**Product:** a table-mounted four-axis SCARA robot arm for assembly and packing cells.

**Who needs it and why**
- Cell builders who move parts of up to 12 kg quickly over a small table.
- Neighbouring fixtures stand close, and a loose part that snags one stops the line.

**Performance**
- Reach 600 mm, payload 12 kg.
- Top speeds: shoulder 400°/s, elbow 650°/s, lift 1,666 mm/s, roll 1,600°/s.
- Presses down with 350 N; turns the tool with 17 N m continuously.
- Repeats within ±0.03 mm in plan.
- Shoulder and elbow swing at least 120° either way.
- Lift at least 180 mm, with the tool end reaching down to the table top.

**Room and mass**
- Moving links, with the lift up and no tool, pass over fixtures 140 mm high.
- No higher than 720 mm above the table.
- Fixed base, with its sockets, within 280 × 210 mm.
- No more than 50 kg.

**Must fit**
- Table: four M12 bolts on 184 × 160 mm, with two 6 mm dowels midway along the long sides.
- Tools: a 25 mm h7 shaft end with a flat and an 18 mm clear bore.
- Our control cabinet: 220 V, 2.2 kW for all drives; one 22-pole MIL-DTL-5015 size 28 plug and one 17-pole M23 plug.
- Users: twenty signal lines on a 25-pole D-sub and four 6 mm air lines, available at the outer link.

**Environment and standards**
- Dry indoor halls, IP30. Earthing to IEC 60204-1.

**Business**
- 300 a year, middle price class.
- We build robots in small batches and have our own machine shop. Tooling money covers simple patterns and dies and one hard mould.

---

**What the figures ask of each axis**

At full stretch the payload alone has 12 × 0.6² = 4.3 kg m² about the shoulder. With the arms I estimate 8.4 kg m², and 2.2 kg m² about the elbow. Gravity loads the lift and, through its screw, slightly the roll. Pressing with 350 N puts 350 × 0.6 = 210 N m of tilting moment on the shoulder bearing.

±0.03 mm at 600 mm is a very small angle. A planetary gearbox with 3 arc minutes of backlash would lose 0.5 mm there, so it is out. Both plan joints get 50:1 strain wave units with built-in crossed roller bearings.

**Where the motors and the cables go**

| Choice | Taken | Rejected, and why |
|---|---|---|
| Elbow motor | in the forearm, on the elbow axis | In the base with a belt: saves 1.6 × 0.275² = 0.12 kg m², 3 % of the payload's share, but the belt fills the arm that the cables need |
| Cables | inside, round both reducers | Overhead hose: a loop sweeps outside the links and can snag. Hollow reducers: each motor moves aside and needs a belt |
| Lift and roll | one shaft with screw and spline tracks | Separate screw and spline: a second shaft and a yoke at full reach |
| Roll reduction | two belts, 4.364 × 3.75 = 16.36:1 | One belt: 16 teeth need 262, even at 3 mm pitch a wheel 250 mm across in a nose 133 mm wide |

A fixed bracket carries the cables over the shoulder. They drop into the first arm on the shoulder axis, leave it downward on the elbow axis, and cross a duct into the forearm. With the lift up, the duct hangs lowest of the moving links, and its screw heads pass 155 mm above the table.

The shoulder motor hangs inside the base, from 133 mm down to 21 mm above the table. This keeps the base small.

**Torque and speed, axis by axis**

| Axis | Motor speed at top speed | Rated | What gives it | Peak |
|---|---|---|---|---|
| Shoulder | 400 × 50 / 6 = 3,333 rpm | 90 N m | 750 W: 2.39 × 50 = 119 N m; reducer 99 | 281 N m |
| Elbow | 5,417 rpm | 51 N m | 600 W: 1.91 × 50 = 95 N m; reducer 51 | 127 N m |
| Lift | 3,998 × 36/28 = 5,141 rpm | 350 N | 400 W: 410 N before losses, about 370 after | 1,050 N |
| Roll | 267 × 16.36 = 4,364 rpm | 17 N m | 400 W: 1.27 × 16.36 = 20.8 N m | 25 N m |

The motors are rated at 3,000 rpm and allow 6,000, so top speeds last only for a move. The shoulder needs at least 7.0 / (281 / 8.4) = 0.21 s to reach full speed. The four motors' rated outputs add up to 2,150 W. With their losses that would pass the cabinet's 2.2 kW, so they can't all give full power together for long.

**A quill that lifts and turns**

The bought quill is 25 mm thick, hollow, with a 25 mm lead. The spline nut turns it and the screw nut above lifts it. The screw nut must follow every roll or the height changes. That adds up to 343 rpm, so the lift motor may reach 5,484 rpm.

Holding 12 kg and the 1.1 kg quill takes 128 N × 0.025 m / 2π = 0.51 N m at the nut, or 0.40 N m at the motor. Without a brake the load would fall, so the lift motor has one. The roll motor has one too, since a quill that is free to turn could screw itself down through the held nut. Clamped collars backed by snap rings end the stroke, on a rubber cushion below the nose and a urethane buffer above the screw nut.

The second roll belt is 25 mm wide and carries 28 N per mm, so 700 N. Twice the rated torque, 34 N m, would pull 34 / 0.0477 = 712 N, slightly over that limit, so the drive is capped at 25 N m, or 25 / 0.0477 = 524 N.

**Twisting a harness through 270°**

Twelve 6 mm lines, nine round three, make a bundle 24.3 mm across that keeps its size as it twists. Rubber pads hold it once in each link. At least 440 mm is free to twist at each joint, so 135 / 0.44 = 307° per metre, against the 360° that the lines are made for. Smooth acetal sleeves, caps and liners line most of the places where it can rub.

**Stopping a runaway arm**

Steel dogs on the first arm meet aluminium buffers at 135.2°. At peak drive torque the shoulder's buffer sees 281 / 0.084 = 3.3 kN on the 150 mm² that its screw hole leaves, 22 MPa against a yield of about 190 MPa, and stands firm. At full speed the arms and 12 kg bring an estimated 206 J. The buffer takes it in 4.2 mm at about 50 kN, and the arm would touch the column after 4.7 mm. The buffers are then renewed and the reducer is checked.

**Materials and processes at 300 a year**

| Pieces | Material | Process and what it asks |
|---|---|---|
| Base with column | cast iron | sand cast, milled; draft, 2 mm on milled faces. The heavy metal stays where nothing moves |
| Bracket, duct, forearm frame | A356 | sand cast, milled; simple patterns |
| First arm | 6063-T6 | extruded box 114 × 57 mm, milled; constant section |
| Forearm cover | ABS | injection moulded, 3 mm wall, drafted; the one hard mould |
| Adapters, hubs, output spacers | C45 | turned; fits of the hubs and adapters ground |
| Dogs, stop post, anvil | 42CrMo4 | milled from heat-treated stock |
| Nut mount, motor plates | 6061-T6 | milled |
| Idler housing, nose boss | 6061-T6 | turned |
| Large pulleys | 6061-T6 | cut from toothed bar, bored |
| Lids, user and service plates | 5052-H32 | laser cut |
| Sleeves, caps, column liner | acetal | turned |
| Clamp pads | solid NBR | laser cut |

As a beam, the first arm is weakest at the shoulder, where a 76 mm hole opens the top wall. Even if only the two 8 mm side walls carry the lift's peak of 1,050 N at 600 mm, the stress is 630,000 × 28.5 / 247,000 = 73 MPa, against a yield of at least 170 MPa. The forearm's weight comes on top, fatigue at the holes has still to be worked out, and the bending of the floor round the reducer's screws is to be tested.

Bought parts include the motors, reducers, quill set, belts, small pulleys, bearings, connectors and fasteners.

**Putting it together and keeping it running**

1. Build each joint drive on the bench: motor, adapter, hub, reducer.
2. Lower the shoulder drive into the base, fit the stop post, then the first arm.
3. Fit the elbow drive to the forearm frame, join it to the arm, then add duct and bracket.
4. Fit the spline nut, idler and second roll belt.
5. Draw in the harness while lids, arm ends and clamps are open; fit the roll motor and close the clamps.
6. Fit the lift motor, screw nut and quill, tension the belts, then close the covers.

A plate under the forearm gives access to the idler's tension bolt. The encoders' backup cell lies under the bracket's lid. A 5 mm gauge pin sets the zero of shoulder and elbow. Its holes end blind in the first arm, and rubber plugs close them in bracket and forearm.

**Check against the brief**

| Target | Verdict |
|---|---|
| Reach 600 mm | met: 275 + 325 |
| Payload 12 kg | drives sized for it; bearing moment to be worked out against the reducer maker's limit, then tested |
| Four top speeds | met by motor speed, for short moves; whether the lift gets there within half its stroke at full payload, at 1.666² / 0.2 = 13.9 m/s², is to be worked out and tested |
| 350 N, 17 N m | 350 N not shown yet: about 370 N after estimated losses; nor is 17 N m: 20.8 × 0.95² = 18.8 N m with an assumed 95 % per belt. Pressing with 350 N at the same time takes 350 × 0.025 / 2π = 1.4 of that, so 17.4 is left at worst. Losses and the motors' heat under the cover are to be measured; if they take more, the belts need higher ratios. The bearings are to be tested. The roll motor's pulley has 22 teeth for this: with 24, 19 × 0.95² = 17.1 N m, less the screw's 0.5 with 12 kg on the quill, would leave 16.6 in one direction |
| ±0.03 mm | to be tested; it is 10 arc seconds at the shoulder, to be set against the reducers' repeatability |
| Swing 120° | met: 135°, but 122° at the elbow when folded to one side with the shoulder beyond 80° |
| Lift 180 mm, to the table top | met: 200 mm, ending 21 mm below it |
| Over 140 mm fixtures | met: 155 mm |
| Height 720 mm | met: 649 mm |
| Base 280 × 210 mm | met: 254 × 186 mm |
| 50 kg | met by estimate: 45 kg |
| Nothing to snag | missed: the arm's own harness lies inside, but users' lines from the forearm's top to the tool still hang outside. They must go down the quill's 18 mm bore, where four air lines and a 6 mm signal cable need 2.7 × 6 = 16.2 mm. Their loop above has still to be worked out: it must stay over the forearm and under 720 mm and be tested over stroke and turn |
| Table, tool, cabinet and user connections | met: M12 holes on 184 × 160 mm, two 6 mm dowels midway; 25 mm h7 with flat, 18 mm bore; 22-pole size 28, 17-pole M23; 25-pole D-sub, four 6 mm air unions |
| Cabinet's 2.2 kW | missed if all four motors give full power at once; the average over a working cycle is to be tested. The controller holds that average to 2.2 kW by pausing after hard moves. Whether the cabinet bears their short peaks must be checked: shoulder and elbow at peak torque and top speed would give 281 × 7.0 + 127 × 11.3 = 3,400 W; if not, the controller must cap them |
| IP30 | met: the 5 mm gauge holes would let in a 2.5 mm rod, so they end blind in the first arm and are plugged in bracket and forearm; gaps of 1 mm round sleeves and quill and 2 mm at the saddle keep it out too |
| Earthing | one screw per conductor on a bar cast with the base; to be tested |
| Tooling limit | met: one mould, one extrusion die, patterns for four castings |
| Middle price | not costed; quotes for 300 a year are needed |

**Weak spots that remain**

- The controller lowers the lift's acceleration with heavy payloads, to spare the reducers' bearings.
- The crash stops have only 0.5 mm in hand at the shoulder and 0.4 mm at the elbow, on an estimated crushing stress. The shoulder motor's torque alone adds 281 × 0.0042 / 0.084 = 14 J, or 0.3 mm, and the rotors' energy can use up the rest. So both stops must act 1° earlier, which cuts the swing to 134° but gives the shoulder 1.5 mm more, and then be tested.
- In such a crash the dog's boss presses the arm's wall with 50,000 / (20 × 8) = 312 MPa. That can dent the bore, so the arm is inspected too. Most of the blow also comes back on the reducer's bearing, which may then need replacing.
- If the lift belt or either roll belt broke, the quill could come down with its load, as the brakes sit on the motors. The second roll belt is loaded hardest: the drive's cap of 25 N m keeps a quarter of its 700 N in reserve, but the tool starts turning more slowly. This stays open: both nuts need brakes of their own, unless the buyer confirms a guard that keeps people out.
- The quill's end stops are sized for the drive's force; a full-speed crash brings 13.1 × 1.666² / 2 = 18 J and the spinning nut's energy. Whether cushion, buffer and collars bear that must be worked out, then tested.
- Replacing the harness means opening every link.

Whether the cabinet bears the short peaks holds up the release. So do the change to the crash stops, the nuts' brakes or a confirmed guard, and the users' lines to the tool, which the model below doesn't have: the lines' loop must be drawn, then tried out on the first robot.

design.py (build123d, millimetres) builds the pieces and their assembly, and ends with product, the parts list, where each made piece names the folder of its shop programs. Its other words: bodies: what moves as one, the first standing still; joins: how the copies of a body hold; joints: a tree, each at 0 in the pose drawn; holds_by: the pair that keeps a setting, or hand, or load; flexible: thin and springy; stops: copies that meet at the end of a range; couples: gears, screws, belts and cables; cables: drawn only; order: each copy with the way it comes from, and how far; show: about six seconds of the product at work; stands: false if it is held, hung or bolted down; mounted: what a wall, door or bench holds; yearly: how many are made in a year; spec: the ratings, loads, sizes and flows of such a product; drives: what moves each axis; tools: tool points with their payload; unit: two parts of one bought reducer or screw. Part 1 of 4:

FILE: design.py
"""Four-axis SCARA, 600 mm reach, 12 kg, with its harness inside. Heights are above the table; the shoulder axis is at x = y = 0."""

import functools
import math
from collections import namedtuple

from build123d import *


UP, DOWN, AHEAD, BACK = (0, 0, 1), (0, 0, -1), (1, 0, 0), (-1, 0, 0)
PITCH = {2.5: 0.45, 3: 0.5, 4: 0.7, 5: 0.8, 6: 1, 8: 1.25, 10: 1.5, 12: 1.75}  # ISO 261 coarse
CORE = {2.5: 2.05, 3: 2.5, 4: 3.3, 5: 4.2, 6: 5, 8: 6.8, 10: 8.5, 12: 10.2}  # tap drills
CLEAR = {2.5: 2.9, 3: 3.4, 4: 4.5, 5: 5.5, 6: 6.6, 8: 9, 10: 11}  # ISO 273 medium
HEAD = {2.5: 4.5, 3: 5.5, 4: 7, 5: 8.5, 6: 10, 8: 13, 10: 16, 12: 18}  # ISO 4762
HEX_KEY = {2.5: 2, 3: 2.5, 4: 3, 5: 4, 6: 5, 8: 6, 10: 8, 12: 10}
DRILL_POINT = 140
DRAFT = math.tan(math.radians(1.1))
STOCK = 2  # machining allowance on the castings
PLAY, FINE_PLAY = 0.04, 0.01  # taken off each pilot and spigot; the fine one off the ground faces that centre a wave generator
DOWEL, DOWEL_GRIP = 4, 0.01  # the tighter of its holes only keeps a dowel while the parts are apart; then it is shut in
DOWEL_TIGHT = DOWEL - DOWEL_GRIP
DOWEL_DEEP, DOWEL_TRAVEL = 7, 0.5  # in the piece that is put on, the second dowel of a pair stands in a slot that points to the first
SHEET, PLATE = 2, 4  # lids and panels; pressure rings and clamp plates
Holes = namedtuple("Holes", "kind d points way depth through", defaults=[False])  # kind: drill, tap, ream or flat (a counterbore)


class Radius(float):
    """The size of a square outside corner of a turned profile that is rounded instead of chamfered."""


def ring(pcd, count, start=0.0, x=0.0):
    return [(x + pcd / 2 * math.cos(a), pcd / 2 * math.sin(a)) for a in (math.radians(start + 360 * k / count) for k in range(count))]


def pairs(*points):
    """Each (x, y) on both sides of the middle plane."""
    return [(x, side * y) for x, y in points for side in ((-1, 1) if y else (1,))]


def level(points, z):
    return [(x, y, z) for x, y in points]


def across(x, points):
    return [(x, y, z) for y, z in points]


def both_sides(half):
    """Circles of the near side, from the rear to the front, and their mirror images."""
    return half + [(x, -y, r) for x, y, r in half[::-1] if y]


def oblong(x0, x1, y0, y1, r):
    return [(x0 + r, y0 + r, r), (x1 - r, y0 + r, r), (x1 - r, y1 - r, r), (x0 + r, y1 - r, r)]


def swung(circles, angle, axis_x=0.0):
    """The circles turned about the origin, and then moved to an axis at axis_x."""
    cos, sin = math.cos(math.radians(angle)), math.sin(math.radians(angle))
    return [(axis_x + x * cos - y * sin, x * sin + y * cos, r) for x, y, r in circles]


def tangents(circles):
    """Direction of the outward normal on each straight of a line drawn anticlockwise round circles (x, y, r); r < 0 is a hollow curve."""
    return [math.atan2(b[1] - a[1], b[0] - a[0]) - math.acos((a[2] - b[2]) / math.dist(a[:2], b[:2])) for a, b in zip(circles, circles[1:] + circles[:1])]


# ---- Axes ----
ELBOW_X, QUILL_X = 275, 600
SWING, STROKE, ROLL = 135, 200, 360
# Folded to one side, the forearm would meet the bracket's tail: with the shoulder beyond 80 degrees the controller ends the elbow's range on that side at 122.

# ---- Servo motors, 80 and 60 square: z = 0 is the flange's face, the shaft points to +z ----
Motor = namedtuple("Motor", "frame corner pilot pcd screw shaft shaft_long end_screw key stator brake encoder")
SHOULDER_MOTOR = Motor(80, 104, 70, 90, 6, 19, 35, 6, (6, 25, 3.5), 90, 0, 22)  # key: width, length, depth in the shaft
ELBOW_MOTOR = Motor(60, 80, 50, 70, 5, 14, 30, 5, (5, 20, 3), 103, 0, 22)
QUILL_MOTOR = Motor(60, 80, 50, 70, 5, 14, 30, 0, None, 72, 31, 22)
MOTOR_FLANGE, MOTOR_PILOT, MOTOR_COLLAR, SHAFT_FLAT = 8, 3, 4, 1
POWER_PLUG, ENCODER_PLUG = (14, 14), (16, 10)  # long and wide: neither goes into the other's socket
PLUG_OUT, SOCKET_OUT, SPOUT = 13, 4, (-12, 0, 8.5)  # the plugs are angled; the cable leaves at the spout

# ---- Strain wave units, sizes 32 and 25: z = 0 is the output face, the motor lies toward -z but for the shoulder's flange and outer ring ----
Reducer = namedtuple("Reducer", "flange pcd screws body seat back long spigot seal adapter_pcd adapter_screw adapter cup teeth output output_t output_pcd output_screw bore hub hub_flange hub_pcd spacer spacer_t ring_sunk dowel motor")
SHOULDER = Reducer(138, 125, 16, 113, -23, -35, -53, 110, 86, 99, 5, 15, 81, (-47, -33), 88, 16, 60, 8, 26, 30, 52, 41, 112, 4, 2, (8, 18), SHOULDER_MOTOR)
ELBOW = Reducer(115, 104, 12, 86, -19, -29, -43, 92, 68, 80, 4, 14, 63, (-37, -26), 68, 12, 46, 6, 20, 24, 44, 34, 80, 3, 0, (6, 18), ELBOW_MOTOR)
RATIO = 50
SEAL_CORD, SEAL_GROOVE, SEAL_SPIGOT = 1.5, (1.15, 2.1), 6  # ISO 3601 radial gland: depth, width
ADAPTER_GLAND, SPACER_GLAND = 2.6, -2.8
ADAPTER_GAP, GENERATOR_SUNK = 1, 0.5  # the adapter ends short of the flexspline's rim, and the wave generator lies just inside that rim
HUB_FLANGE_T, END_WASHER_T, ARM_PILOT, ARM_PILOT_LONG = 5, 2, 30, 6
SEAT_SUNK, RIM_GAP = 1, 0.5  # a spacer bears only on its milled seat in the arm; its rim stays clear of the extruded wall

# ---- Base ----
FOOT_X, FOOT_HALF, FOOT_T, FOOT_R = (-136, 79), 93, 17, 10
FOOT_PLAN = oblong(*FOOT_X, -FOOT_HALF, FOOT_HALF, FOOT_R)
FOOT_BOLTS, FOOT_BOLT_D, FOOT_DOWELS, FOOT_DOWEL_D = pairs((-122, 80), (62, 80)), 14, pairs((-30, 80)), 6  # for four M12 bolts
SEAT_Z, SEAT_LONG, SEAT_WIDE, FOOT_BLEND = 14.5, 16, 13, 2.5
RELIEF_HALF, RELIEF_DEEP = 54, 2.5
REAR_X, DECK_Z, SEAM_Z = -147, 177, 246
BASE_R, BASE_HALF = 79, 58
BASE_PLAN = both_sides([(REAR_X + 4, 10 - BASE_HALF, 10), (-108, -BASE_HALF - 150, -150), (0, 0, BASE_R)])
WAIST_Z, WAIST_LONG, WAIST_DEEP, WAIST_SLOPE, WAIST_CORNER = (38, 157), 36, 3, 8, 8
COLUMN_PLAN, COLUMN_BLEND = both_sides([(-141.5, -39, 7), (-117, 0, 18)]), 5  # its two bevels clear the arm at the ends of the swing
PASSAGE_X = -124
PASSAGE, THIN_LEADS = both_sides([(-135, -15, 5.5), (PASSAGE_X, 0, 16.5)]), pairs((-136.5, 17.5))  # the lamp's and the cell's leads rise in its corners, outside the liner
LINER, LINER_FLANGE, LINER_Z = (31, 28), (37, 2), (160, 273)  # it lines the passage; its flange is shut in at the column's seam
COLUMN_SCREWS, COLUMN_DOWELS = pairs((-130, 28)), pairs((-140.5, 34))
BASE_ROOM, ROOM_Z = both_sides([(-122, -30, 16), (0, 0, BASE_R - 12)]), (13, 148)
BASE_CLAMP, CLAMP_LUG = (-108, 135), (12, 25)  # the harness's clamp: x of its face, height; its lug: thick, half width
EARTH_BAR_X, EARTH_BAR_Y, EARTH_BAR_Z, EARTH_BAR_T, EARTH_STRIP = -85, -32.5, [54 + 10 * k for k in range(8)], 10, 16  # a rib with a bare milled strip and one tapped hole for each conductor
BOTTOM_PLAN, BOTTOM_Z, BOTTOM_LEDGE = both_sides([(-124, -33, 17), (0, 0, 70)]), 4.5, 12
BOTTOM_SCREWS = pairs((-132, 40), (-42, 55), (45, 45))
SHOULDER_Z = 201
SHOULDER_SEAT_Z = SHOULDER_Z + SHOULDER.back

# ---- End stops: at each joint a steel dog on the first arm meets an aluminium buffer that is backed by steel; but for the end of the shoulder's dog ----
# The buffers touch just past the swing and stand firm under the drives' peak torque. A crash crushes them, at a flow stress of about 250 MPa; they are then renewed, and the reducer is checked.
# At full speed with 12 kg the shoulder's takes 206 J in 4.2 mm (mean 50 kN; the arm would meet the column after 4.7), the elbow's 139 J in 3.5 mm (40 kN; the riser would meet the arm after 3.9).
Stop = namedtuple("Stop", "r wide face high boss screw_angle screw_long buffer")  # the dog: middle radius, width, angle of its faces, height, boss; its screws; the buffer's length
SHOULDER_STOP, ELBOW_STOP = Stop(84, 24, 28.5, 12, 20, 18, 12, 17), Stop(67, 20, 24, 16, 16, 15, 16, 15)
STOP_MARGIN, BUFFER_T, BUFFER_SEAT, DOG_BOSS_LONG = 0.2, 10, 2.5, 8.5  # the boss carries the blow into the arm's wall, the two screws hold the dog down
STOP_POST_Z, STOP_POST_ROOT, STOP_POST_SCREW_Y = (162, 203), 2, 30  # the shoulder's post: its foot is let into the deck
GROOVE, GROOVE_END = (22, 12), 18  # the elbow's dog runs in a groove of the forearm
ANVIL_Z, ANVIL_LEG, ANVIL_SCREWS = (263, 267, 278.5), (58, 84.5, 6), [(66, 0), (78, 0)]  # a yoke, whose legs spread the blow over the groove's ends: from, to, thick

# ---- Zero: a gauge pin through bracket or forearm drops into the first arm when the joint stands straight ----
# The lift is zeroed by a gauge block between nose boss and collar, the roll by a square on the quill's flat.
ZERO_PIN, SHOULDER_ZERO, ELBOW_ZERO = 5, (53, 0), (220, 38)
ZERO_DEEP, GAUGE_PLUG = 5, (10, 0.5)  # the holes end blind in the arm; in bracket and forearm a rubber plug closes each from inside: long, sunk

# ---- Rear panel, as (y, z) ----
PANEL, WINDOW, GASKET = oblong(-52, 52, 12, 160, 5), oblong(-41, 41, 26, 146, 6), 1.5
PANEL_X = REAR_X - GASKET - SHEET
PANEL_SCREWS = [(y, z) for y in (-46.5, 46.5) for z in (19, 86, 153)]
PANEL_AIR, PANEL_SUB_D, PANEL_POWER, PANEL_SIGNAL, PANEL_EARTH = [((k - 1.5) * 17, 36) for k in range(4)], (0, 55), (-14, 91), (26, 112), (33, 80)
AIR_THREAD, SIGNAL_THREAD, BUTTON_THREAD, LAMP_THREAD = 12, 23, 12, 16
# MIL-DTL-5015 box receptacle MS3102, shell 28: its thread is 1 3/4-18 UNS, its plug 50 across. Flange: square, thick; front and barrel: diameter, long
POWER_FLANGE, POWER_FRONT, POWER_BARREL, POWER_CUTOUT, POWER_SCREWS, POWER_HOLE = (50.8, 3.2), (44.45, 20.6), (41.3, 16), 42, 39.7, 3.7
SUB_D_FLANGE, SUB_D_BODY, SUB_D_CUTOUT, SUB_D_SCREWS, SUB_D_HOLE = (53, 12.5), (41.3, 10.7, 22), (41.5, 11.4), 47, 3.1  # IEC 60807-3 shell 3, mounted from behind
JACK_POST = 4
TERMINAL_T, TERMINAL_LONG, EARTH_BARREL, CORE_BARREL = 0.8, 18.8, 2.2, 1.7  # M4 ring terminals: radius of the barrel for 2.5 mm2, and for a motor's earth core
LOCK_WASHER = (8, 4.3, 0.5)  # DIN 6798 A, with its teeth pressed flat
POWER_PINS, SIGNAL_PINS = ((12, 4, 2.4), (28, 18, 1.6)), ((6, 5, 1), (13, 12, 1))  # circle, count, diameter

# ---- Encoder board ----
BOARD_X, BOARD, BOARD_CORNER, BOARD_T, BOARD_HOLE, BOARD_POST = -88, (64, 66), 3, 1.6, 3.2, 10
BOARD_SCREWS = pairs((-28, 29), (28, 29))
BOARD_Z = BOTTOM_Z + BOARD_POST
BOARD_ENCODERS, BOARD_INPUT, BOARD_LAMP, BOARD_CELL = [(x, y) for x in (-1, 9) for y in (-14, 14)], (22, 0), (4, -27.5), (-15, 0)

# ---- Shoulder bracket ----
BRACKET_Z, BRACKET_FLOOR, BRACKET_WALL = (265, 316), 271, 6
BRACKET_PLAN = both_sides([(-140, -39, 8), (0, 0, 63)])
BRACKET_ROOM = both_sides([(-137, -36.5, 5), (0, 0, BRACKET_PLAN[1][2] - BRACKET_WALL)])
BRACKET_SCREWS = pairs((-141, 39.5), (-65, 48.5), (24, 50.5))
LID_RIM, LID_BOSS = 2.5, 4.5
LAMP_AT, LAMP = (-114, -24), (29, 24)
CELL_AT, CELL, CELL_HOLDER, HOLDER_FLOOR = (-71, 31, 276), (14.5, 50.5), (58, 17, 16.5), 2  # the encoders' backup cell lies under the lid, away from the motors' terminals
HOLDER_SCREWS, HOLDER_CATCH = [(-15, 0), (15, 0)], 0.4  # the holder's walls spring over the cell

# ---- First arm ----
ARM_X, ARM_Z, ARM_W, ARM_CORNER = (-49, 326), (205, 262), 114, 3
ARM_WALL, ARM_SIDE = 9, 8
ARM_END_SCREWS = [(y, z) for y in (-52.5, 52.5) for z in (ARM_Z[0] + 4.5, ARM_Z[1] - 4.5)]
SLEEVE_FLANGE, SLEEVE_SUNK, SLEEVE_SPIGOT, SLEEVE_TUBE, SLEEVE_BORE, SLEEVE_PCD = (96, 3), 3.5, (76, 5.5), (48, 9), 40, 86
ELBOW_Z = ARM_Z[1] + ELBOW.spacer_t
ARM_EARTH_ANGLE = -45
ARM_EARTH = ring(SHOULDER.output_pcd, 1, ARM_EARTH_ANGLE)  # through the shoulder's pressure ring
CAP_D, CAP_T, CAP_GAP, CAP_STEM, CAP_SUNK = 75, 2, 0.2, 20, 5  # a smooth cap keeps the harness off each ring of output screws

# ---- Elbow duct ----
DUCT_Z, DUCT_ROOF, DUCT_WALL, RISER_X, RISER_SIDE, RISER_R, RISER_Z = (157, 202.5), 197.5, 6, 401, 53, 11, 266
RISER_REACH = (RISER_SIDE / 2 - RISER_R) * math.sqrt(2)
RISER_PLAN = both_sides([(RISER_X - RISER_REACH, 0, RISER_R), (RISER_X, -RISER_REACH, RISER_R), (RISER_X + RISER_REACH, 0, RISER_R)])
DUCT_PLAN, RISER_BLEND = [(ELBOW_X, 0, 65)] + RISER_PLAN[1:], 3
DUCT_SCREWS = pairs((217, 0), (290, 56), (380, 31), (427, 0))
RISER_BORE, RISER_PILOT, RISER_SCREWS = 36, (42, 2.5), ring(51, 4, 0, RISER_X)
DUCT_LINER = 1  # between the lid and the harness

# ---- Harness: a round bundle of twelve 6 mm lines, nine round three, which keeps its size as it twists; but for the guide's two screws ----
# It is held once in each link, far from the joints: in the base, in the middle of the first arm and on the roll motor's plate.
# So 440 mm or more twist at each joint, about 300 degrees a metre at full swing, and two bows in the arm give the slack.
LINE, CORE_LAY, OUTER_LAY, SHOULDER_BEND, ELBOW_BEND, BOW = 6, 3.46, 9.14, 29, 27, 12  # radii of the two lays, and of the bends at each joint
# Each clamp is a pair of solid rubber pads. The nine outer lines dent them by 0.65, which presses each with about 40 N, and wedge the inner three.
# The screws draw on the pads alone: they have CLAMP_DRAW left before plate or saddle would seat, so a bundle that has settled can be clamped again.
CLAMP_PAD, PAD_LONG, PAD_GROOVE, CLAMP_DRAW = (32, 16), 10, 23, 2
CLAMP_HALF, CLAMP_HIGH, CLAMP_WIDE, STANDOFF_THREAD = 19.5, 2 * CLAMP_PAD[1], 12, 10
CLAMP_POSTS = pairs((0, CLAMP_HALF))
GUIDE_X, GUIDE_SCREW_Y, GUIDE_HALF, GUIDE_EYE = 78, 14, 33, oblong(-27, 27, 219.5, 245.5, 5)  # an eye that keeps the first bow off the arm's walls
SADDLE_X, SADDLE_HALF, SADDLE_EAR, SADDLE_SUNK, SADDLE_SCREW_Y = 150, (16.25, 21.25, 34), 8, 4, 29  # pushed in from below, it clamps the bundle against the top wall; half widths of gap, fork and ears

# ---- Forearm ----
TUB_Z, RIM_Z, NOSE_Z, NOSE_CUT, NOSE_COVE = 267, 316, 252, (614, 72), 16
FOREARM = [(ELBOW_X, 0, 85), (QUILL_X, 0, 66.5)]
TUB_DRAFT = math.tan(math.radians(5))
TUB_WALL, FLOOR_Z, PAD_Z, TAIL_PAD, NOSE_PAD_X = 7.5, 273, 276, (364, 284), 553
LIP_Z, LIP_INSET, LUG_Z, LUG_R, LUG_ANGLE = 320, 3.7, 330, 70, 14
COVER_SCREW_Z = 323
EARTH_AT = (384, -36)
SERVICE_T, SERVICE_TABS, SERVICE_WAIST = 4, ((442, 481, 66), (509, 545, 62)), 38  # each tab: from x, to x, half width
JACK_X, JACK_LUG, JACK_Z = 457, (7.5, 9, 287), 281  # the idler's jack bolt lies in a notched lug: thick, half width, top; a spanner reaches it through the window
SERVICE_SCREWS, SIGHT_WINDOW = pairs((476, 59), (536, 56)), oblong(444, JACK_X, -24, 24, 6)

# ---- Cover ----
COVER_WALL, COVER_DRAFT = 3, math.tan(math.radians(2))
ROOF_X, ROOF_Z, ROOF_R, ROOF_CROWN = 375, 530, 395, 700
CREASE_Z, CREASE_HIGH, CREASE_STEP = (391, 364), (15, 4), (2, 0.4)  # at the rear and at the nose
SHOULDER_REAR, SHOULDER_FLANK, SHOULDER_NOSE = (58, 48), (19, 19), (56, 15)  # how far the blend runs down the wall and in over the roof
TURRET, TURRET_Z, TURRET_BLEND = [(448, 0, 16), (QUILL_X, 0, 37)], 535, 9
TURRET_DRAFT = math.tan(math.radians(1))
TURRET_DECK_Z = 525  # the user connections are sunk
WELL_BORE, WELL_D, WELL_LONG, WELL_FLANGE = 51, 55, 100, (60, 1.5)  # the upper collar dips into a well, which keeps fingers from the belts
USER_SUB_D, USER_BUTTON, USER_AIR = (482, 0), (519, 0), pairs((536, 9), (554, 9))
USER_WINDOW = both_sides([(458, 0, 8), (534, -11, 10), (555, -10, 10)])
POSTS, POST_LONG = pairs((570, 24)), 120
INSERT_AT, INSERT, INSERT_BOSS = (443, 0), (5, 8), (11, 9)  # the user plate's rear screw

# ---- Ball screw spline 25 x 25; each nut's z = 0 is the seat of its flange, with the pulley toward +z ----
QUILL_Z, QUILL_D, QUILL_BORE, LEAD, QUILL_TURN = (179, 648), 25, 18, 25, 45
TOOL_FLAT = (9.5, 11, 1.2)  # above the end, long, deep
TRACKS, TRACK_R, TRACK_DEEP = 4, 1.5, 0.7  # ball tracks of the spline
NUT_BODY, NUT_FLANGE, NUT_PCD, NUT_FACE = (66, 18), (86, 7), 75, 19
Nut = namedtuple("Nut", "d tail boss pcd screw")
SPLINE_NUT, SCREW_NUT, NUT_TAIL_D = Nut(54, 52, 32, 44, 5), Nut(50, 39, 28, 38, 6), 42
SPLINE_Z, SCREW_Z = 280, 379
BOSS_D, BOSS_Z, BOSS_FLANGE, BOSS_SEAT_Z, BOSS_PILOT, BOSS_PCD = 54, 224, (78, 2.5), 251, 50, 68
COLLAR_D, COLLAR_T, COLLAR_SLIT, COLLAR_SCREW, COLLAR_SEAT = 46, 12, 1.5, 17, 7
CUSHION, OVERRUN = (42, 26, 3), 1  # at each end of the working stroke the collar still turns clear of its cushion
SNAP_WIRE, SNAP_GAP, SNAP_SUNK, SNAP_RECESS = 2, 4, 2, (27.1, 2.4)  # DIN 7993 A25 behind each collar, whose recess hoops it in its groove
COLLAR_Z = (BOSS_Z - CUSHION[2] - OVERRUN - COLLAR_T, QUILL_Z[1] - 1 - COLLAR_T)
SNAP_Z = (COLLAR_Z[0] + SNAP_SUNK, COLLAR_Z[1] + COLLAR_T - SNAP_SUNK)
QUILL_BUFFER, BUFFER_BOSS_D = (42, 26, 10), 60  # a falling quill lands on the screw nut's mount
BUFFER_Z = COLLAR_Z[1] - STROKE - OVERRUN - QUILL_BUFFER[2]

# ---- Belt drives ----
Tooth = namedtuple("Tooth", "pitch land deep back groove tip mouth")  # land: from the pitch line in to the pulley's rim; groove and tip are radii
GT5, GT3 = Tooth(5, 0.57, 1.97, 1.2, 1.44, 0.48, 4), Tooth(3, 0.38, 1.17, 0.85, 0.85, 0.25, 2.3)  # 5GT and 3GT: they carry 28 and 20 N a mm of width
Stage = namedtuple("Stage", "tooth small large belt wide z")
LIFT_STAGE, ROLL_FIRST, ROLL_SECOND = Stage(GT5, 28, 36, 74, 15, 351), Stage(GT3, 22, 96, 115, 12, 328.5), Stage(GT5, 16, 60, 80, 25, 307.5)
PULLEY_FLANGE, PULLEY_HUB, TOOTH_PLAY = 1, 7, 0.01


def pitch_radius(tooth, teeth):
    return teeth * tooth.pitch / math.tau


def belt_lie(stage):
    """Pitch radii, the distance between the axes that the belt's length gives, and the slant of its runs."""
    r1, r2 = pitch_radius(stage.tooth, stage.small), pitch_radius(stage.tooth, stage.large)
    centres = stage.belt * stage.tooth.pitch / 3
    for _ in range(30):
        slant = math.asin((r1 - r2) / centres)
        centres = (stage.belt * stage.tooth.pitch - r1 * (math.pi + 2 * slant) - r2 * (math.pi - 2 * slant)) / (2 * math.cos(slant))
    return r1, r2, centres, slant


IDLER_X = QUILL_X - belt_lie(ROLL_SECOND)[2]
ROLL_X, LIFT_X = IDLER_X - belt_lie(ROLL_FIRST)[2], QUILL_X - belt_lie(LIFT_STAGE)[2]
ROLL_PLATE_Z, LIFT_PLATE_Z = 341, 364
PLATE_X, PLATE_HALF, PLATE_T, PLATE_LUG, PLATE_SLOTS, SLOT_TRAVEL = (-36, 32), 63, 8, (7, 14, 12), pairs((-18, 56), (18, 56)), 2.5
PILLAR_R = 6.5
ROLL_PILLARS, LIFT_PILLARS = ([(round(x) + dx, y) for dx, y in PLATE_SLOTS] for x in (ROLL_X, LIFT_X))
MOUNT_SCREWS, MOUNT_DOWELS, MOUNT_LEG, MOUNT_TOP = pairs((538, 51), (562, 51)), pairs((550, 51)), (531, 569, 43, 58.5), TURRET_DECK_Z - COVER_WALL - POST_LONG
MOUNT_PLAN, MOUNT_GRIP = both_sides([(MOUNT_LEG[0] + 6, 6 - MOUNT_LEG[3], 6), (MOUNT_LEG[1] - 6, 6 - MOUNT_LEG[3], 6), (QUILL_X, 0, 46)]), 30
BEARING, BEARING_Z = (15, 32, 9), (271, 282)  # 6002
JOURNAL = BEARING[0] + 0.01  # ground to m5
HOUSING_Z, HOUSING_FOOT, HOUSING_FLAT, HOUSING_D, HOUSING_SPIGOT = (268, 291), (80, 10), -32, 48, 40
HOUSING_SCREWS, HOUSING_SUNK = pairs((-14, 30), (14, 30)), 4.5  # from below, in sunk slots of the frame under the service plate
RETAINER_T, RETAINER_SCREWS = 1.5, ring(40, 3)
IDLER_D, IDLER_COLLAR, IDLER_KEY, PINION_Z, WHEEL_Z = 12, 19, (4, 32, 2.5), 293, (322, 335)
IDLER_KEY_Z, CIRCLIP_GROOVE = 316.5, (14.3, 1.1)


# ======== Ways of drawing ========

def outline(circles, z=0.0, grow=0.0):
    """The face inside the line round the circles, at height z, larger all round by grow."""
    if len(circles) == 1:
        return Face(Wire.make_circle(circles[0][2] + grow, Plane((*circles[0][:2], z))))
    normals, edges = tangents(circles), []
    on = lambda c, a: (c[0] + (c[2] + grow) * math.cos(a), c[1] + (c[2] + grow) * math.sin(a), z)
    for k, c in enumerate(circles):
        before, after = normals[k - 1], normals[k]
        turn = (after - before) % math.tau - math.tau * (c[2] < 0)
        edges += [Edge.make_three_point_arc(on(c, before), on(c, before + turn / 2), on(c, after)), Edge.make_line(on(c, after), on(circles[(k + 1) % len(circles)], after))]
    return Face(Wire(edges))


def disc(d, x=0.0, y=0.0):
    return [(x, y, d / 2)]


def slot(x, y, width, travel):
    return [(x - travel, y, width / 2), (x + travel, y, width / 2)]


def dowel_slot(dowels):
    x, y = dowels[1]
    return [(x, y - DOWEL_TRAVEL, DOWEL / 2), (x, y + DOWEL_TRAVEL, DOWEL / 2)]


def drafted(circles, *levels):
    """A solid through the outline at each (z, grow)."""
    return Solid.make_loft([outline(circles, z, grow).outer_wire() for z, grow in levels], ruled=True)


def tapered(circles, z0, z1, grow=0.0, draft=DRAFT, round_off=0.0):
    """The outline at z0, narrowing by its draft toward z1, where its edge may be rounded."""
    solid = drafted(circles, (z0, grow), (z1, grow - draft * abs(z1 - z0)))
    return solid.fillet(round_off, at_height(solid, z1)) if round_off else solid


def at_height(shape, z):
    return [e for e in shape.edges() if abs(e.position_at(0).Z - z) < 0.01 and abs(e.position_at(0.5).Z - z) < 0.01]


def root_blend(circles, z, grow, r):
    """The cove of radius r where an upright outline stands on a face at height z."""
    solid = drafted(circles, (z, grow), (z + 2 * r, grow - 2 * r * DRAFT)).fuse(tapered(circles, z, z - 2, grow + r + 0.6))
    return solid.fillet(r, min(Wire.combine(at_height(solid, z)), key=lambda w: w.length).edges())


def on_floor(solids, z, way=1, r=2):
    """The solids standing on a floor at height z, with a fillet at their roots that runs out just under the floor's face."""
    z -= 0.1 * way
    joined = tapered(oblong(-200, 720, -130, 130, 5), z, z - 2 * way).fuse(*solids).clean()
    rim = max(Wire.combine(at_height(joined, z)), key=lambda w: w.bounding_box().diagonal)
    return joined.fillet(r, [e for e in at_height(joined, z) if rim.distance_to(e.position_at(0.5)) > 1])


def pad(circles, z0, z1, grow=0.0, mode=Mode.ADD):
    extrude(outline(circles, z0, grow), amount=abs(z1 - z0), dir=(0, 0, z1 - z0), mode=mode)


def pocket(circles, z0, z1, grow=0.0):
    pad(circles, z0, z1, grow, Mode.SUBTRACT)


def corners(profile):
    """The points (r, z) of a profile whose corners may carry a third number, their chamfer or Radius."""
    points = []
    for before, point, after in zip(profile[-1:] + profile[:-1], profile, profile[1:] + profile[:1]):
        ways = [tuple((q - p) / math.dist(point[:2], other[:2]) for p, q in zip(point[:2], other)) for other in (before, after)]
        points += [(point[0] + point[2] * r, point[1] + point[2] * z) for r, z in ways] if len(point) > 2 else [point]
    return points


def half_section(profile):
    rounded = [point for point in profile if isinstance(point[-1], Radius)]
    face = Face(Wire.make_polygon([(r, 0, z) for r, z in corners([point[:2] if point in rounded else point for point in profile])]))
    for r, z, size in rounded:
        face = face.fillet_2d(size, [face.vertices().sort_by_distance((r, 0, z))[0]])
    return face


def facing(point, way):
    """The place at a point whose z runs along way."""
    return Plane(point, x_dir=(0, 1, 0) if abs(way[2]) < 0.5 and abs(way[1]) < 1e-9 else (1, 0, 0) if abs(way[2]) > 0.5 or abs(way[0]) < 1e-9 else (0, 0, 1), z_dir=way).location


def inward(way):
    return tuple(-v for v in way)


def sink(*hole_sets):
    """Cuts holes. A blind thread is drilled three pitches deeper, a blind reamed hole 1.5 deeper; both end in the drill's point."""
    tools = []
    for holes in hole_sets:
        r, deep = holes.d / 2, holes.depth
        pilot, extra = (CORE[holes.d] / 2, 3 * PITCH[holes.d]) if holes.kind == "tap" else (r - 0.1, 1.5) if holes.kind == "ream" else (r, 0)
        tip = pilot / math.tan(math.radians(DRILL_POINT / 2))
        end = [(0, deep)] if holes.through or holes.kind == "flat" else [(pilot, deep), (pilot, deep + extra)] * bool(extra) + [(0, deep + extra + tip)]
        tool = Solid.revolve(half_section([(0, 0), (r, 0), (r, deep), *end]), 360, Axis.Z)
        tools += [facing(point, holes.way) * tool for point in holes.points]
    add(tools, mode=Mode.SUBTRACT)


def thread_depth(engaged, m):
    return math.ceil(2 * (engaged + 1.6 * PITCH[m])) / 2


def hexagon(flats, z0, z1, mode=Mode.ADD):
    extrude(Face(Wire.make_polygon(level(ring(flats / math.cos(math.pi / 6), 6, 30), z0))), amount=abs(z1 - z0), dir=(0, 0, z1 - z0), mode=mode)


def block(x0, x1, y0, y1, z0, z1, mode=Mode.ADD):
    add(Solid.make_box(x1 - x0, y1 - y0, z1 - z0, Plane((x0, y0, z0))), mode=mode)


def flat_piece(plan, thickness, *cutouts, grow=0.0):
    """A piece of sheet on z = 0."""
    with BuildPart() as sheet:
        pad(plan, 0, thickness, grow)
        for cutout in cutouts:
            pocket(cutout, 0, thickness)
    return sheet.part


def round_holes(points, d):
    return [disc(d, x, y) for x, y in points]


# ======== End stops: 42CrMo4, quenched and tempered as sold; each piece is drawn on the +x side of its joint's axis ========

def dog_plan(stop):
    inner, outer = ([(r * math.cos(a), r * math.sin(a)) for a in map(math.radians, (-stop.face, 0, stop.face))] for r in (stop.r - stop.wide / 2, stop.r + stop.wide / 2))
    plan = Face(Wire([Edge.make_line(inner[0], outer[0]), Edge.make_three_point_arc(*outer), Edge.make_line(outer[2], inner[2]), Edge.make_three_point_arc(*inner[::-1])]))
    return plan.fillet_2d(1, plan.vertices())


def dog_screws(stop):
    return pairs(*ring(2 * stop.r, 1, stop.screw_angle))


def dog_seat(stop):
    return stop.screw_long - DOG_BOSS_LONG


def dog_holes(stop):
    return [Holes("drill", CLEAR[8], level(dog_screws(stop), 0), UP, stop.high, True), Holes("flat", 14, level(dog_screws(stop), stop.high), DOWN, stop.high - dog_seat(stop))]


def make_stop_dog(stop):
    """It lies on the arm with z = 0."""
    with BuildPart() as dog:
        extrude(dog_plan(stop), amount=stop.high, dir=UP)
        pad(disc(stop.boss - PLAY, stop.r), 0, -DOG_BOSS_LONG)
        chamfer(at_height(dog.part, -DOG_BOSS_LONG), 0.5)
        sink(*dog_holes(stop))
    return dog.part


def buffer_angle(stop):
    """From the middle of post or anvil to the face of a buffer."""
    return 180 - stop.face - SWING - STOP_MARGIN


def buffer_holes(stop, z, depth, through=False):
    """For the screw of each buffer, in the flanks of post or anvil."""
    cos, sin = math.cos(math.radians(buffer_angle(stop))), math.sin(math.radians(buffer_angle(stop)))
    return [Holes("tap", 2.5, [(stop.r * cos + BUFFER_T * sin, side * (stop.r * sin - BUFFER_T * cos), z)], (sin, -side * cos, 0), depth, through) for side in (-1, 1)]


BUFFER_HOLES = [Holes("drill", CLEAR[2.5], [(0, 0, BUFFER_T)], DOWN, BUFFER_T, True), Holes("flat", 5, [(0, 0, BUFFER_T)], DOWN, BUFFER_T - BUFFER_SEAT)]  # the screw's head lies deeper than the stroke


def make_buffer(stop, drilled=True):
    with BuildPart() as buffer:
        pad(about(0, 0, (BUFFER_T, stop.buffer), 1), 0, BUFFER_T)
        if drilled:
            sink(*BUFFER_HOLES)
    return buffer.part


STOP_POST_SCREWS, STOP_POST_SEAT_Z = pairs((SHOULDER_STOP.r, STOP_POST_SCREW_Y)), DECK_Z - 10.5
STOP_POST_FOOT = [(x, y, SHOULDER_STOP.wide / 2) for x, y in STOP_POST_SCREWS]
STOP_POST_HOLES = [Holes("drill", CLEAR[10], level(STOP_POST_SCREWS, DECK_Z), DOWN, DECK_Z - STOP_POST_Z[0], True), Holes("flat", 17, level(STOP_POST_SCREWS, DECK_Z), DOWN, DECK_Z - STOP_POST_SEAT_Z)]
STOP_POST_FLANKS = buffer_holes(SHOULDER_STOP, STOP_POST_Z[1] - BUFFER_T / 2, thread_depth(5.5, 2.5))


def stop_post_plan(beyond=0.0):
    """The wedge between the two buffers, drawn on so far beyond the foot's sides."""
    angle, reach = math.radians(buffer_angle(SHOULDER_STOP)), SHOULDER_STOP.wide / 2 + beyond
    near, far = (pairs((x, x * math.tan(angle) - BUFFER_T / math.cos(angle))) for x in (SHOULDER_STOP.r - reach, SHOULDER_STOP.r + reach))
    return Face(Wire.make_polygon(level([near[0], *far, near[1]], DECK_Z)))


def make_stop_post():
    with BuildPart() as post:
        pad(STOP_POST_FOOT, STOP_POST_Z[0], DECK_Z)
        extrude(stop_post_plan(), amount=STOP_POST_Z[1] - DECK_Z, dir=UP)
        fillet([e for e in at_height(post.part, DECK_Z) if e.geom_type == GeomType.LINE and abs(e.center().X - SHOULDER_STOP.r) < 1], STOP_POST_ROOT)
        sink(*STOP_POST_HOLES, *STOP_POST_FLANKS)
    return post.part


def behind_elbow_buffers(start, end, near, far, r, axis_x=0.0):
    """A pair of oblongs that lie along the buffers, from near to far behind their faces."""
    return [swung(oblong(start, end, *sorted((-side * near, -side * far)), r), side * buffer_angle(ELBOW_STOP), axis_x) for side in (-1, 1)]


ANVIL_LEGS = behind_elbow_buffers(*ANVIL_LEG[:2], BUFFER_T, BUFFER_T + ANVIL_LEG[2] - PLAY, 1)
ANVIL_PLAN = both_sides(ANVIL_LEGS[0][:3])
ANVIL_HOLES = [Holes("tap", 4, level(ANVIL_SCREWS, ANVIL_Z[0]), UP, ANVIL_Z[1] - ANVIL_Z[0], True)]
ANVIL_FLANKS = buffer_holes(ELBOW_STOP, ANVIL_Z[2] - 1 - BUFFER_T / 2, ANVIL_LEG[2], True)


def make_anvil():
    with BuildPart() as anvil:
        pad(ANVIL_PLAN, *ANVIL_Z[:2])
        for leg in ANVIL_LEGS:
            pad(leg, *ANVIL_Z[1:])
        sink(*ANVIL_HOLES, *ANVIL_FLANKS)
    return anvil.part


# ======== Base: grey iron, sand cast ========

def waist():
    """The recess round the front of the base; on each flank it runs out in a ramp with round corners."""
    out, (low, high) = tangents(BASE_PLAN)[1], WAIST_Z
    flank = Plane((BASE_R * math.cos(out), BASE_R * math.sin(out), 0), x_dir=(-math.sin(out), math.cos(out), 0), z_dir=(math.cos(out), math.sin(out), DRAFT))
    dish = drafted(oblong(-WAIST_LONG, WAIST_LONG, low + WAIST_SLOPE, high - WAIST_SLOPE, WAIST_CORNER), (-WAIST_DEEP, 0), (WAIST_DEEP, 2 * WAIST_SLOPE)).split(Plane.YZ, Keep.BOTTOM)
    side, section = flank * dish, flank * dish.faces().sort_by(Axis.X)[-1]
    return side.fuse(Solid.revolve(section, -2 * math.degrees(math.remainder(out, math.tau)), Axis.Z), side.mirror(Plane.XZ))


@functools.cache
def base_skin():
    with BuildPart() as base:
        add(tapered(BASE_PLAN, -STOCK, DECK_Z, STOCK * DRAFT, round_off=3))
        add(waist(), mode=Mode.SUBTRACT)
        foot = tapered(FOOT_PLAN, -STOCK, FOOT_T, 0.2, round_off=1.5)
        add(root_blend(BASE_PLAN, FOOT_T, -FOOT_T * DRAFT - 0.05, FOOT_BLEND) & tapered(FOOT_PLAN, FOOT_T - 3, FOOT_T + 5, -1.7))
        for x, y in FOOT_BOLTS:  # lowered corners for the bolts' washers
            xs = sorted((x - math.copysign(SEAT_LONG, x), x + math.copysign(40, x)))
            ys = sorted((y - math.copysign(SEAT_WIDE, y), y + math.copysign(40, y)))
            foot = foot.cut(tapered(oblong(*xs, *ys, 10), FOOT_T + 1, SEAT_Z, 0.6, 0.4))
        add(foot)
        rise = (SEAM_Z - DECK_Z) * DRAFT
        column = tapered(COLUMN_PLAN, DECK_Z, SEAM_Z + STOCK, rise).fuse(tapered(COLUMN_PLAN, DECK_Z - 20, DECK_Z, rise + COLUMN_BLEND + 0.6))
        root = min(Wire.combine(at_height(column, DECK_Z)), key=lambda w: w.length)
        add(column.fillet(COLUMN_BLEND, root.edges()))
        split(bisect_by=Plane((REAR_X - 5.9, 0, 0), z_dir=(1, 0, -DRAFT)))
    return base.part


@functools.cache
def base_room():
    """What the core leaves free, with its prints."""
    with BuildPart() as room:
        hollow = tapered(BASE_ROOM, *ROOM_Z)
        add(hollow.fillet(4, at_height(hollow, ROOM_Z[0]) + at_height(hollow, ROOM_Z[1])))
        (x, z), (thick, half) = BASE_CLAMP, CLAMP_LUG
        add(on_floor([tapered(oblong(x - STOCK, x + thick, -half, half, 3), ROOM_Z[1] + 1, z - CLAMP_WIDE / 2, 0.3)], ROOM_Z[1], -1), mode=Mode.SUBTRACT)
        rib_x, rib_r = EARTH_BAR_X + (EARTH_BAR_T - STOCK) / 2, (EARTH_BAR_T + STOCK) / 2
        with BuildPart(mode=Mode.PRIVATE) as earth_bar:
            pad([(rib_x, -BASE_R, rib_r + 1), (rib_x, EARTH_BAR_Y + 1.5, rib_r)], EARTH_BAR_Z[0] - 7, EARTH_BAR_Z[-1] + 7)
            fillet(earth_bar.edges().filter_by(Plane.XY), 3)
        add(earth_bar.part, mode=Mode.SUBTRACT)
        fillet(room.edges(Select.NEW), 2)
        add(tapered(BOTTOM_PLAN, ROOM_Z[0] + 5, -25, -BOTTOM_LEDGE))
        add(tapered(disc(SHOULDER.spigot - 2 * STOCK), ROOM_Z[1] - 5, DECK_Z + 20))
        passage = tapered(PASSAGE, z + CLAMP_WIDE / 2, SEAM_Z + 20, (SEAM_Z - ROOM_Z[1]) * DRAFT)
        add(passage.fillet(4, at_height(passage, z + CLAMP_WIDE / 2)))
    return room.part


STOP_POCKET, LINER_RECESS = swung(STOP_POST_FOOT, 180), disc(LINER_FLANGE[0] + 0.4, PASSAGE_X)
BASE_UNDER = [Holes("drill", FOOT_BOLT_D, level(FOOT_BOLTS, 0), UP, FOOT_T, True), Holes("ream", FOOT_DOWEL_D, level(FOOT_DOWELS, 0), UP, FOOT_T, True),
              Holes("tap", 3, level(BOTTOM_SCREWS, BOTTOM_Z), UP, thread_depth(4, 3))]
BASE_OVER = [Holes("tap", 5, level(ring(SHOULDER.pcd, SHOULDER.screws), SHOULDER_SEAT_Z), DOWN, thread_depth(8, 5)),
             Holes("tap", 10, [(x, y, STOP_POST_Z[0]) for x, y, _ in STOP_POCKET], DOWN, STOP_POST_Z[0] - ROOM_Z[1] + 1, True),
             Holes("tap", 8, level(COLUMN_SCREWS, SEAM_Z), DOWN, thread_depth(15, 8)), Holes("ream", DOWEL_TIGHT, level(COLUMN_DOWELS, SEAM_Z), DOWN, DOWEL_DEEP)]
BASE_BEHIND = [Holes("tap", 4, across(REAR_X, PANEL_SCREWS), AHEAD, thread_depth(6.5, 4)), Holes("tap", 3, [(BASE_CLAMP[0], y, BASE_CLAMP[1]) for _, y in CLAMP_POSTS], AHEAD, thread_depth(6, 3)),
               Holes("tap", 4, [(EARTH_BAR_X, EARTH_BAR_Y, z) for z in EARTH_BAR_Z], AHEAD, EARTH_BAR_T + 0.5, True)]


def make_base():
    with BuildPart() as base:
        add(base_skin())
        add(base_room(), mode=Mode.SUBTRACT)
        block(REAR_X, 100, -100, 100, 0, SEAM_Z, Mode.INTERSECT)  # foot, rear face and column top are milled
        block(-160, 100, -RELIEF_HALF, RELIEF_HALF, -1, RELIEF_DEEP, Mode.SUBTRACT)
        pocket(BOTTOM_PLAN, -1, BOTTOM_Z)
        pocket(disc(SHOULDER.flange + 1), DECK_Z + 1, SHOULDER_SEAT_Z)
        pocket(disc(SHOULDER.spigot), DECK_Z, ROOM_Z[1] - 1)  # H7 seat of the reducer
        pocket(STOP_POCKET, DECK_Z + COLUMN_BLEND, STOP_POST_Z[0], PLAY)
        pocket(LINER_RECESS, SEAM_Z, SEAM_Z - LINER_FLANGE[1])
        add(Solid.make_cone(SHOULDER.spigot / 2 - 1, SHOULDER.spigot / 2 + 0.8, 1.8, Plane.XY.offset(SHOULDER_SEAT_Z - 1.8)), mode=Mode.SUBTRACT)
        extrude(Plane.YZ.offset(REAR_X) * outline(WINDOW), amount=17, dir=AHEAD, mode=Mode.SUBTRACT)
        extrude(Plane.YZ.offset(BASE_CLAMP[0]) * outline(slot(0, BASE_CLAMP[1], 16, CLAMP_LUG[1] + 1)), amount=5, dir=BACK, mode=Mode.SUBTRACT)
        extrude(Plane.YZ.offset(EARTH_BAR_X) * outline([(EARTH_BAR_Y, EARTH_BAR_Z[k], EARTH_STRIP / 2) for k in (0, -1)]), amount=5, dir=BACK, mode=Mode.SUBTRACT)
        sink(*BASE_UNDER, *BASE_OVER, *BASE_BEHIND)
    return base.part


LINER_PROFILE = [(LINER[1] / 2, LINER_Z[0], Radius(1)), (LINER[0] / 2, LINER_Z[0], 0.3), (LINER[0] / 2, SEAM_Z - LINER_FLANGE[1]), (LINER_FLANGE[0] / 2, SEAM_Z - LINER_FLANGE[1], 0.3), (LINER_FLANGE[0] / 2, SEAM_Z - 0.1, 0.3),
                 (LINER[0] / 2, SEAM_Z - 0.1), (LINER[0] / 2, LINER_Z[1], 0.3), (LINER[1] / 2, LINER_Z[1], Radius(1))]


def make_column_liner():
    return turned_piece(LINER_PROFILE)


def make_bottom_cover():
    return flat_piece(BOTTOM_PLAN, SHEET, *round_holes(BOTTOM_SCREWS + [(BOARD_X + x, y) for x, y in BOARD_SCREWS], CLEAR[3]), grow=-0.5)


def about(x, y, size, r):
    return oblong(x - size[0] / 2, x + size[0] / 2, y - size[1] / 2, y + size[1] / 2, r)


def sub_d_screws(x, y):
    return [(x - SUB_D_SCREWS / 2, y), (x + SUB_D_SCREWS / 2, y)]


def sub_d_openings(x, y):
    return [about(x, y, SUB_D_CUTOUT, 2), *round_holes(sub_d_screws(x, y), SUB_D_HOLE)]


def power_screws(x, y):
    return [(x + dx, y + dy) for dx, dy in pairs((-POWER_SCREWS / 2, POWER_SCREWS / 2), (POWER_SCREWS / 2, POWER_SCREWS / 2))]


def make_rear_panel():
    return flat_piece(PANEL, SHEET, *round_holes(PANEL_SCREWS + [PANEL_EARTH], CLEAR[4]), *round_holes(PANEL_AIR, AIR_THREAD + 0.3),
                      disc(POWER_CUTOUT, *PANEL_POWER), *round_holes(power_screws(*PANEL_POWER), CLEAR[3]), disc(SIGNAL_THREAD + 0.3, *PANEL_SIGNAL), *sub_d_openings(*PANEL_SUB_D))


def make_panel_gasket():
    return flat_piece(PANEL, GASKET, WINDOW, *round_holes(PANEL_SCREWS, CLEAR[4]))


def make_encoder_board():
    return flat_piece(about(0, 0, BOARD, BOARD_CORNER), BOARD_T, *round_holes(BOARD_SCREWS, BOARD_HOLE))


# ======== Shoulder bracket and elbow duct: A356, sand cast ========

CELL_PAD = slot(*CELL_AT[:2], 10, HOLDER_SCREWS[1][0] + 3)


def lid_bosses(screws, z0, z1):
    """Bosses along the wall, from the floor z0 to the rim z1."""
    return [tapered(disc(2 * LID_BOSS, x, y), z0, z1, abs(z1 - z0) * DRAFT) for x, y in screws]


@functools.cache
def bracket_skin():
    low, high = BRACKET_Z
    with BuildPart() as bracket:
        add(tapered(BRACKET_PLAN, high, low, round_off=4))
        (x, y, r), (tip, _, tip_r) = COLUMN_PLAN[:2]
        bevel = tangents(COLUMN_PLAN)[0]
        aside = (x + (r + 12) * math.cos(bevel) + 25 * math.sin(bevel), y + (r + 12) * math.sin(bevel) - 25 * math.cos(bevel), 12)
        swept = both_sides([(tip, 0, -tip_r), aside, (90, -80, 12)])  # the room in which the arm swings
        stub = tapered(BRACKET_PLAN, low + 8, SEAM_Z - STOCK, (low + 8 - high) * DRAFT - 0.05)
        add(stub.cut(tapered(swept, SEAM_Z - 2 * STOCK, low + 0.3, round_off=7)) & Solid.make_box(70, 120, 40, Plane((-155, -60, SEAM_Z - 5))))
    return bracket.part


@functools.cache
def bracket_casting():
    low, high = BRACKET_Z
    with BuildPart() as bracket:
        add(bracket_skin())
        room = tapered(BRACKET_ROOM, high + 1, BRACKET_FLOOR, round_off=3)
        rib = tapered(CELL_PAD, BRACKET_FLOOR - 1, CELL_AT[2] + STOCK, 0.4)
        add(room.cut(tapered(oblong(-150, -100, -50, 50, 3), BRACKET_FLOOR - 1, BRACKET_FLOOR + STOCK), on_floor([rib], BRACKET_FLOOR)), mode=Mode.SUBTRACT)
        add(lid_bosses(BRACKET_SCREWS, BRACKET_FLOOR - 1, high))
        add(tapered(PASSAGE, BRACKET_FLOOR + 3, SEAM_Z - 2 * STOCK, 0.5), mode=Mode.SUBTRACT)
        add(tapered(disc(SLEEVE_TUBE[0] - 2), BRACKET_FLOOR + 1, low - 1), mode=Mode.SUBTRACT)
    return bracket.part


BRACKET_UNDER = [Holes("drill", CLEAR[8], level(COLUMN_SCREWS, SEAM_Z), UP, BRACKET_FLOOR + STOCK - SEAM_Z, True), Holes("ream", DOWEL, level(COLUMN_DOWELS[:1], SEAM_Z), UP, DOWEL_DEEP),
                 Holes("ream", ZERO_PIN, [(*SHOULDER_ZERO, BRACKET_Z[0])], UP, BRACKET_FLOOR + STOCK - BRACKET_Z[0], True)]
BRACKET_OVER = [Holes("flat", 14, level(COLUMN_SCREWS, BRACKET_FLOOR + STOCK + 1), DOWN, STOCK + 1), Holes("tap", 2.5, level(BRACKET_SCREWS, BRACKET_Z[1] - SHEET), DOWN, thread_depth(6, 2.5)),
                Holes("tap", 2.5, [(CELL_AT[0] + x, *CELL_AT[1:]) for x, _ in HOLDER_SCREWS], DOWN, thread_depth(6, 2.5))]


def make_bracket():
    with BuildPart() as bracket:
        add(bracket_casting())
        block(-160, 0, -60, 60, SEAM_Z - 5, SEAM_Z, Mode.SUBTRACT)
        pocket(BRACKET_PLAN, BRACKET_Z[1] + 1, BRACKET_Z[1] - SHEET, -LID_RIM)
        pocket(CELL_PAD, CELL_AT[2] + 5, CELL_AT[2], 1)
        pocket(disc(SLEEVE_TUBE[0] + 2), BRACKET_FLOOR + 1, BRACKET_Z[0] - 1)
        chamfer(max(Wire.combine(at_height(bracket.part, BRACKET_Z[1])), key=lambda w: w.length).edges(), 1)
        pocket(dowel_slot(COLUMN_DOWELS), SEAM_Z, SEAM_Z + DOWEL_DEEP)
        sink(*BRACKET_UNDER, *BRACKET_OVER)
    return bracket.part


def make_bracket_lid():
    return flat_piece(BRACKET_PLAN, SHEET, disc(LAMP_THREAD + 0.3, *LAMP_AT), *round_holes(BRACKET_SCREWS, CLEAR[2.5]), grow=-LID_RIM - 0.3)

@functools.cache
def duct_skin():
    with BuildPart() as duct:
        add(tapered(DUCT_PLAN, *DUCT_Z, round_off=2))
        add(tapered(RISER_PLAN, DUCT_Z[0] + 1, RISER_Z + RISER_PILOT[1] + STOCK, -DRAFT - 0.05))
        lean = (DUCT_Z[1] - DUCT_Z[0]) * DRAFT
        add(root_blend(RISER_PLAN, DUCT_Z[1] - 0.1, -lean - 0.1, RISER_BLEND) & tapered(DUCT_PLAN, DUCT_Z[1] - 2.5, DUCT_Z[1] + 5, -lean - 0.3))
    return duct.part


@functools.cache
def duct_room():
    """What the core leaves free, with its prints."""
    with BuildPart() as room:
        add(tapered(DUCT_PLAN, DUCT_Z[0] - 15, DUCT_ROOF, 15 * DRAFT - DUCT_WALL, round_off=3))
        add(lid_bosses(DUCT_SCREWS, DUCT_ROOF + 1, DUCT_Z[0]), mode=Mode.SUBTRACT)
        add(tapered(disc(RISER_BORE, RISER_X), DUCT_ROOF - 1, RISER_Z + 25, 0.8))
        add(tapered(disc(SLEEVE_TUBE[0] - 2, ELBOW_X), DUCT_ROOF - 1, DUCT_Z[1] + 12))
    return room.part


DUCT_SEAT_Z = DUCT_Z[0] + SHEET + DUCT_LINER
DUCT_UNDER = [Holes("tap", 2.5, level(DUCT_SCREWS, DUCT_SEAT_Z), UP, thread_depth(5, 2.5))]
DUCT_OVER = [Holes("tap", 4, level(RISER_SCREWS, RISER_Z), DOWN, thread_depth(10, 4))]


def make_duct():
    with BuildPart() as duct:
        add(duct_skin())
        add(duct_room(), mode=Mode.SUBTRACT)
        top, pilot = RISER_Z + RISER_PILOT[1], (RISER_PILOT[0] - PLAY) / 2
        add(Pos(RISER_X, 0) * Solid.revolve(half_section([(0, top), (pilot, top, 0.5), (pilot, RISER_Z), (45, RISER_Z), (45, top + 5), (0, top + 5)]), 360, Axis.Z), mode=Mode.SUBTRACT)
        pocket(DUCT_PLAN, DUCT_Z[0] - 1, DUCT_SEAT_Z, -LID_RIM)
        pocket(disc(SLEEVE_TUBE[0] + 2, ELBOW_X), DUCT_Z[1] + 1, DUCT_ROOF - 1)
        sink(*DUCT_UNDER, *DUCT_OVER)
    return duct.part


def make_duct_lid(thickness=SHEET):
    return flat_piece(DUCT_PLAN, thickness, *round_holes(DUCT_SCREWS, CLEAR[2.5]), grow=-LID_RIM - 0.3)


def make_duct_liner():
    return make_duct_lid(DUCT_LINER)


def make_clamp_plate():
    return flat_piece([(0, -CLAMP_HALF, CLAMP_WIDE / 2), (0, CLAMP_HALF, CLAMP_WIDE / 2)], PLATE, *round_holes(CLAMP_POSTS, CLEAR[3]))


def make_clamp_pad():  # its back lies on y = 0
    wide, high = CLAMP_PAD
    with BuildPart() as clamp_pad:
        pad(oblong(-wide / 2, wide / 2, 0, high, 1), 0, PAD_LONG)
        pocket(disc(PAD_GROOVE, 0, high), 0, PAD_LONG)
    return clamp_pad.part


# ======== First arm: a 6063 extrusion ========

ARM_SECTION = oblong(-ARM_W / 2, ARM_W / 2, *ARM_Z, ARM_CORNER)
ARM_HOLLOW = oblong(ARM_SIDE - ARM_W / 2, ARM_W / 2 - ARM_SIDE, ARM_Z[0] + ARM_WALL, ARM_Z[1] - ARM_WALL, 4)
ARM_FLOOR, ARM_CEILING = ARM_Z[0] + ARM_WALL, ARM_Z[1] - ARM_WALL


def seat_d(unit):
    return unit.output + 2


def ring_d(unit):
    return unit.output_pcd + HEAD[unit.output_screw] + 2


def arm_wall_holes(z, way, unit, unit_x, sleeve_x, stop, *others):
    """Each wall is screwed and dowelled to one reducer, carries its dog, and holds the sleeve that lies opposite the other."""
    seat, left, toward = z + way[2] * SEAT_SUNK, ARM_WALL - SEAT_SUNK, math.copysign(1, sleeve_x - unit_x)
    return [Holes("drill", CLEAR[unit.output_screw], level(ring(unit.output_pcd, 8, 22.5, unit_x), seat), way, left, True), Holes("ream", unit.dowel[0] - DOWEL_GRIP, [(unit_x - unit.output_pcd / 2, 0, seat)], way, left, True),
            Holes("ream", stop.boss, [(unit_x + toward * stop.r, 0, z)], way, ARM_WALL, True), Holes("tap", 8, [(unit_x + toward * x, y, z) for x, y in dog_screws(stop)], way, ARM_WALL, True),
            Holes("tap", 3, level(ring(SLEEVE_PCD, 4, 45, sleeve_x), z + way[2] * SLEEVE_SUNK), way, ARM_WALL - SLEEVE_SUNK, True), *others]


GUIDE_SCREWS, SADDLE_SCREWS, SADDLE_Z = pairs((GUIDE_X, GUIDE_SCREW_Y)), pairs((SADDLE_X, SADDLE_SCREW_Y)), ARM_Z[0] + SADDLE_SUNK
SADDLE_WINDOW, SADDLE_RECESS = (about(SADDLE_X, 0, (CLAMP_WIDE + 1, 2 * half + 7), 3.5) for half in SADDLE_HALF[1:])
ARM_UNDER = arm_wall_holes(ARM_Z[0], UP, SHOULDER, 0, ELBOW_X, SHOULDER_STOP,
                           Holes("tap", 4, level(ARM_EARTH, ARM_Z[0] + SEAT_SUNK), UP, ARM_WALL - SEAT_SUNK, True), Holes("tap", 3, level(SADDLE_SCREWS, SADDLE_Z), UP, ARM_WALL - SADDLE_SUNK, True))
ARM_OVER = arm_wall_holes(ARM_Z[1], DOWN, ELBOW, ELBOW_X, 0, ELBOW_STOP,
                          Holes("drill", CLEAR[2.5], level(GUIDE_SCREWS, ARM_Z[1]), DOWN, ARM_WALL, True), Holes("ream", ZERO_PIN, level([SHOULDER_ZERO, ELBOW_ZERO], ARM_Z[1]), DOWN, ZERO_DEEP))
RING_SEAT = disc(ring_d(SHOULDER) + 0.5)
ARM_ENDS = [Holes("tap", 2.5, across(x, ARM_END_SCREWS), way, thread_depth(6, 2.5)) for x, way in zip(ARM_X, (AHEAD, BACK))]


def lead_in(d, x, z, way, size=0.6):
    add(facing((x, 0, z), way) * Solid.make_cone(d / 2 + size, d / 2 - 1, size + 1), mode=Mode.SUBTRACT)


def make_first_arm():
    with BuildPart() as arm:
        extrude(Plane.YZ.offset(ARM_X[0]) * (outline(ARM_SECTION) - outline(ARM_HOLLOW)), amount=ARM_X[1] - ARM_X[0], dir=AHEAD)
        for z, way, unit, unit_x, sleeve_x in ((ARM_Z[0], 1, SHOULDER, 0, ELBOW_X), (ARM_Z[1], -1, ELBOW, ELBOW_X, 0)):
            pocket(disc(seat_d(unit), unit_x), z, z + way * SEAT_SUNK)  # the two seats are parallel within 0.02
            pocket(disc(ARM_PILOT, unit_x), z, z + way * ARM_WALL)  # H7
            pocket(disc(SLEEVE_SPIGOT[0], sleeve_x), z, z + way * ARM_WALL)
            pocket(disc(SLEEVE_FLANGE[0] + 0.5, sleeve_x), z, z + way * SLEEVE_SUNK)
            lead_in(ARM_PILOT, unit_x, z + way * SEAT_SUNK, (0, 0, way))
            lead_in(SLEEVE_SPIGOT[0], sleeve_x, z + way * SLEEVE_SUNK, (0, 0, way))
        pocket(RING_SEAT, ARM_FLOOR, ARM_FLOOR - SHOULDER.ring_sunk)  # the shoulder's pressure ring is sunk, so that the harness passes over its cap
        pocket(SADDLE_RECESS, ARM_Z[0], SADDLE_Z)
        pocket(SADDLE_WINDOW, ARM_Z[0], ARM_Z[0] + ARM_WALL)
        sink(*ARM_UNDER, *ARM_OVER, *ARM_ENDS)
    return arm.part


def make_arm_end_plate():
    return flat_piece(ARM_SECTION, SHEET, *round_holes(ARM_END_SCREWS, CLEAR[2.5]))


# The guide and the saddle are drawn in the arm's section, as (y, z).
GUIDE_HOLES = [Holes("tap", 2.5, [(y, ARM_CEILING, CLAMP_WIDE / 2) for _, y in GUIDE_SCREWS], (0, -1, 0), 10, True)]
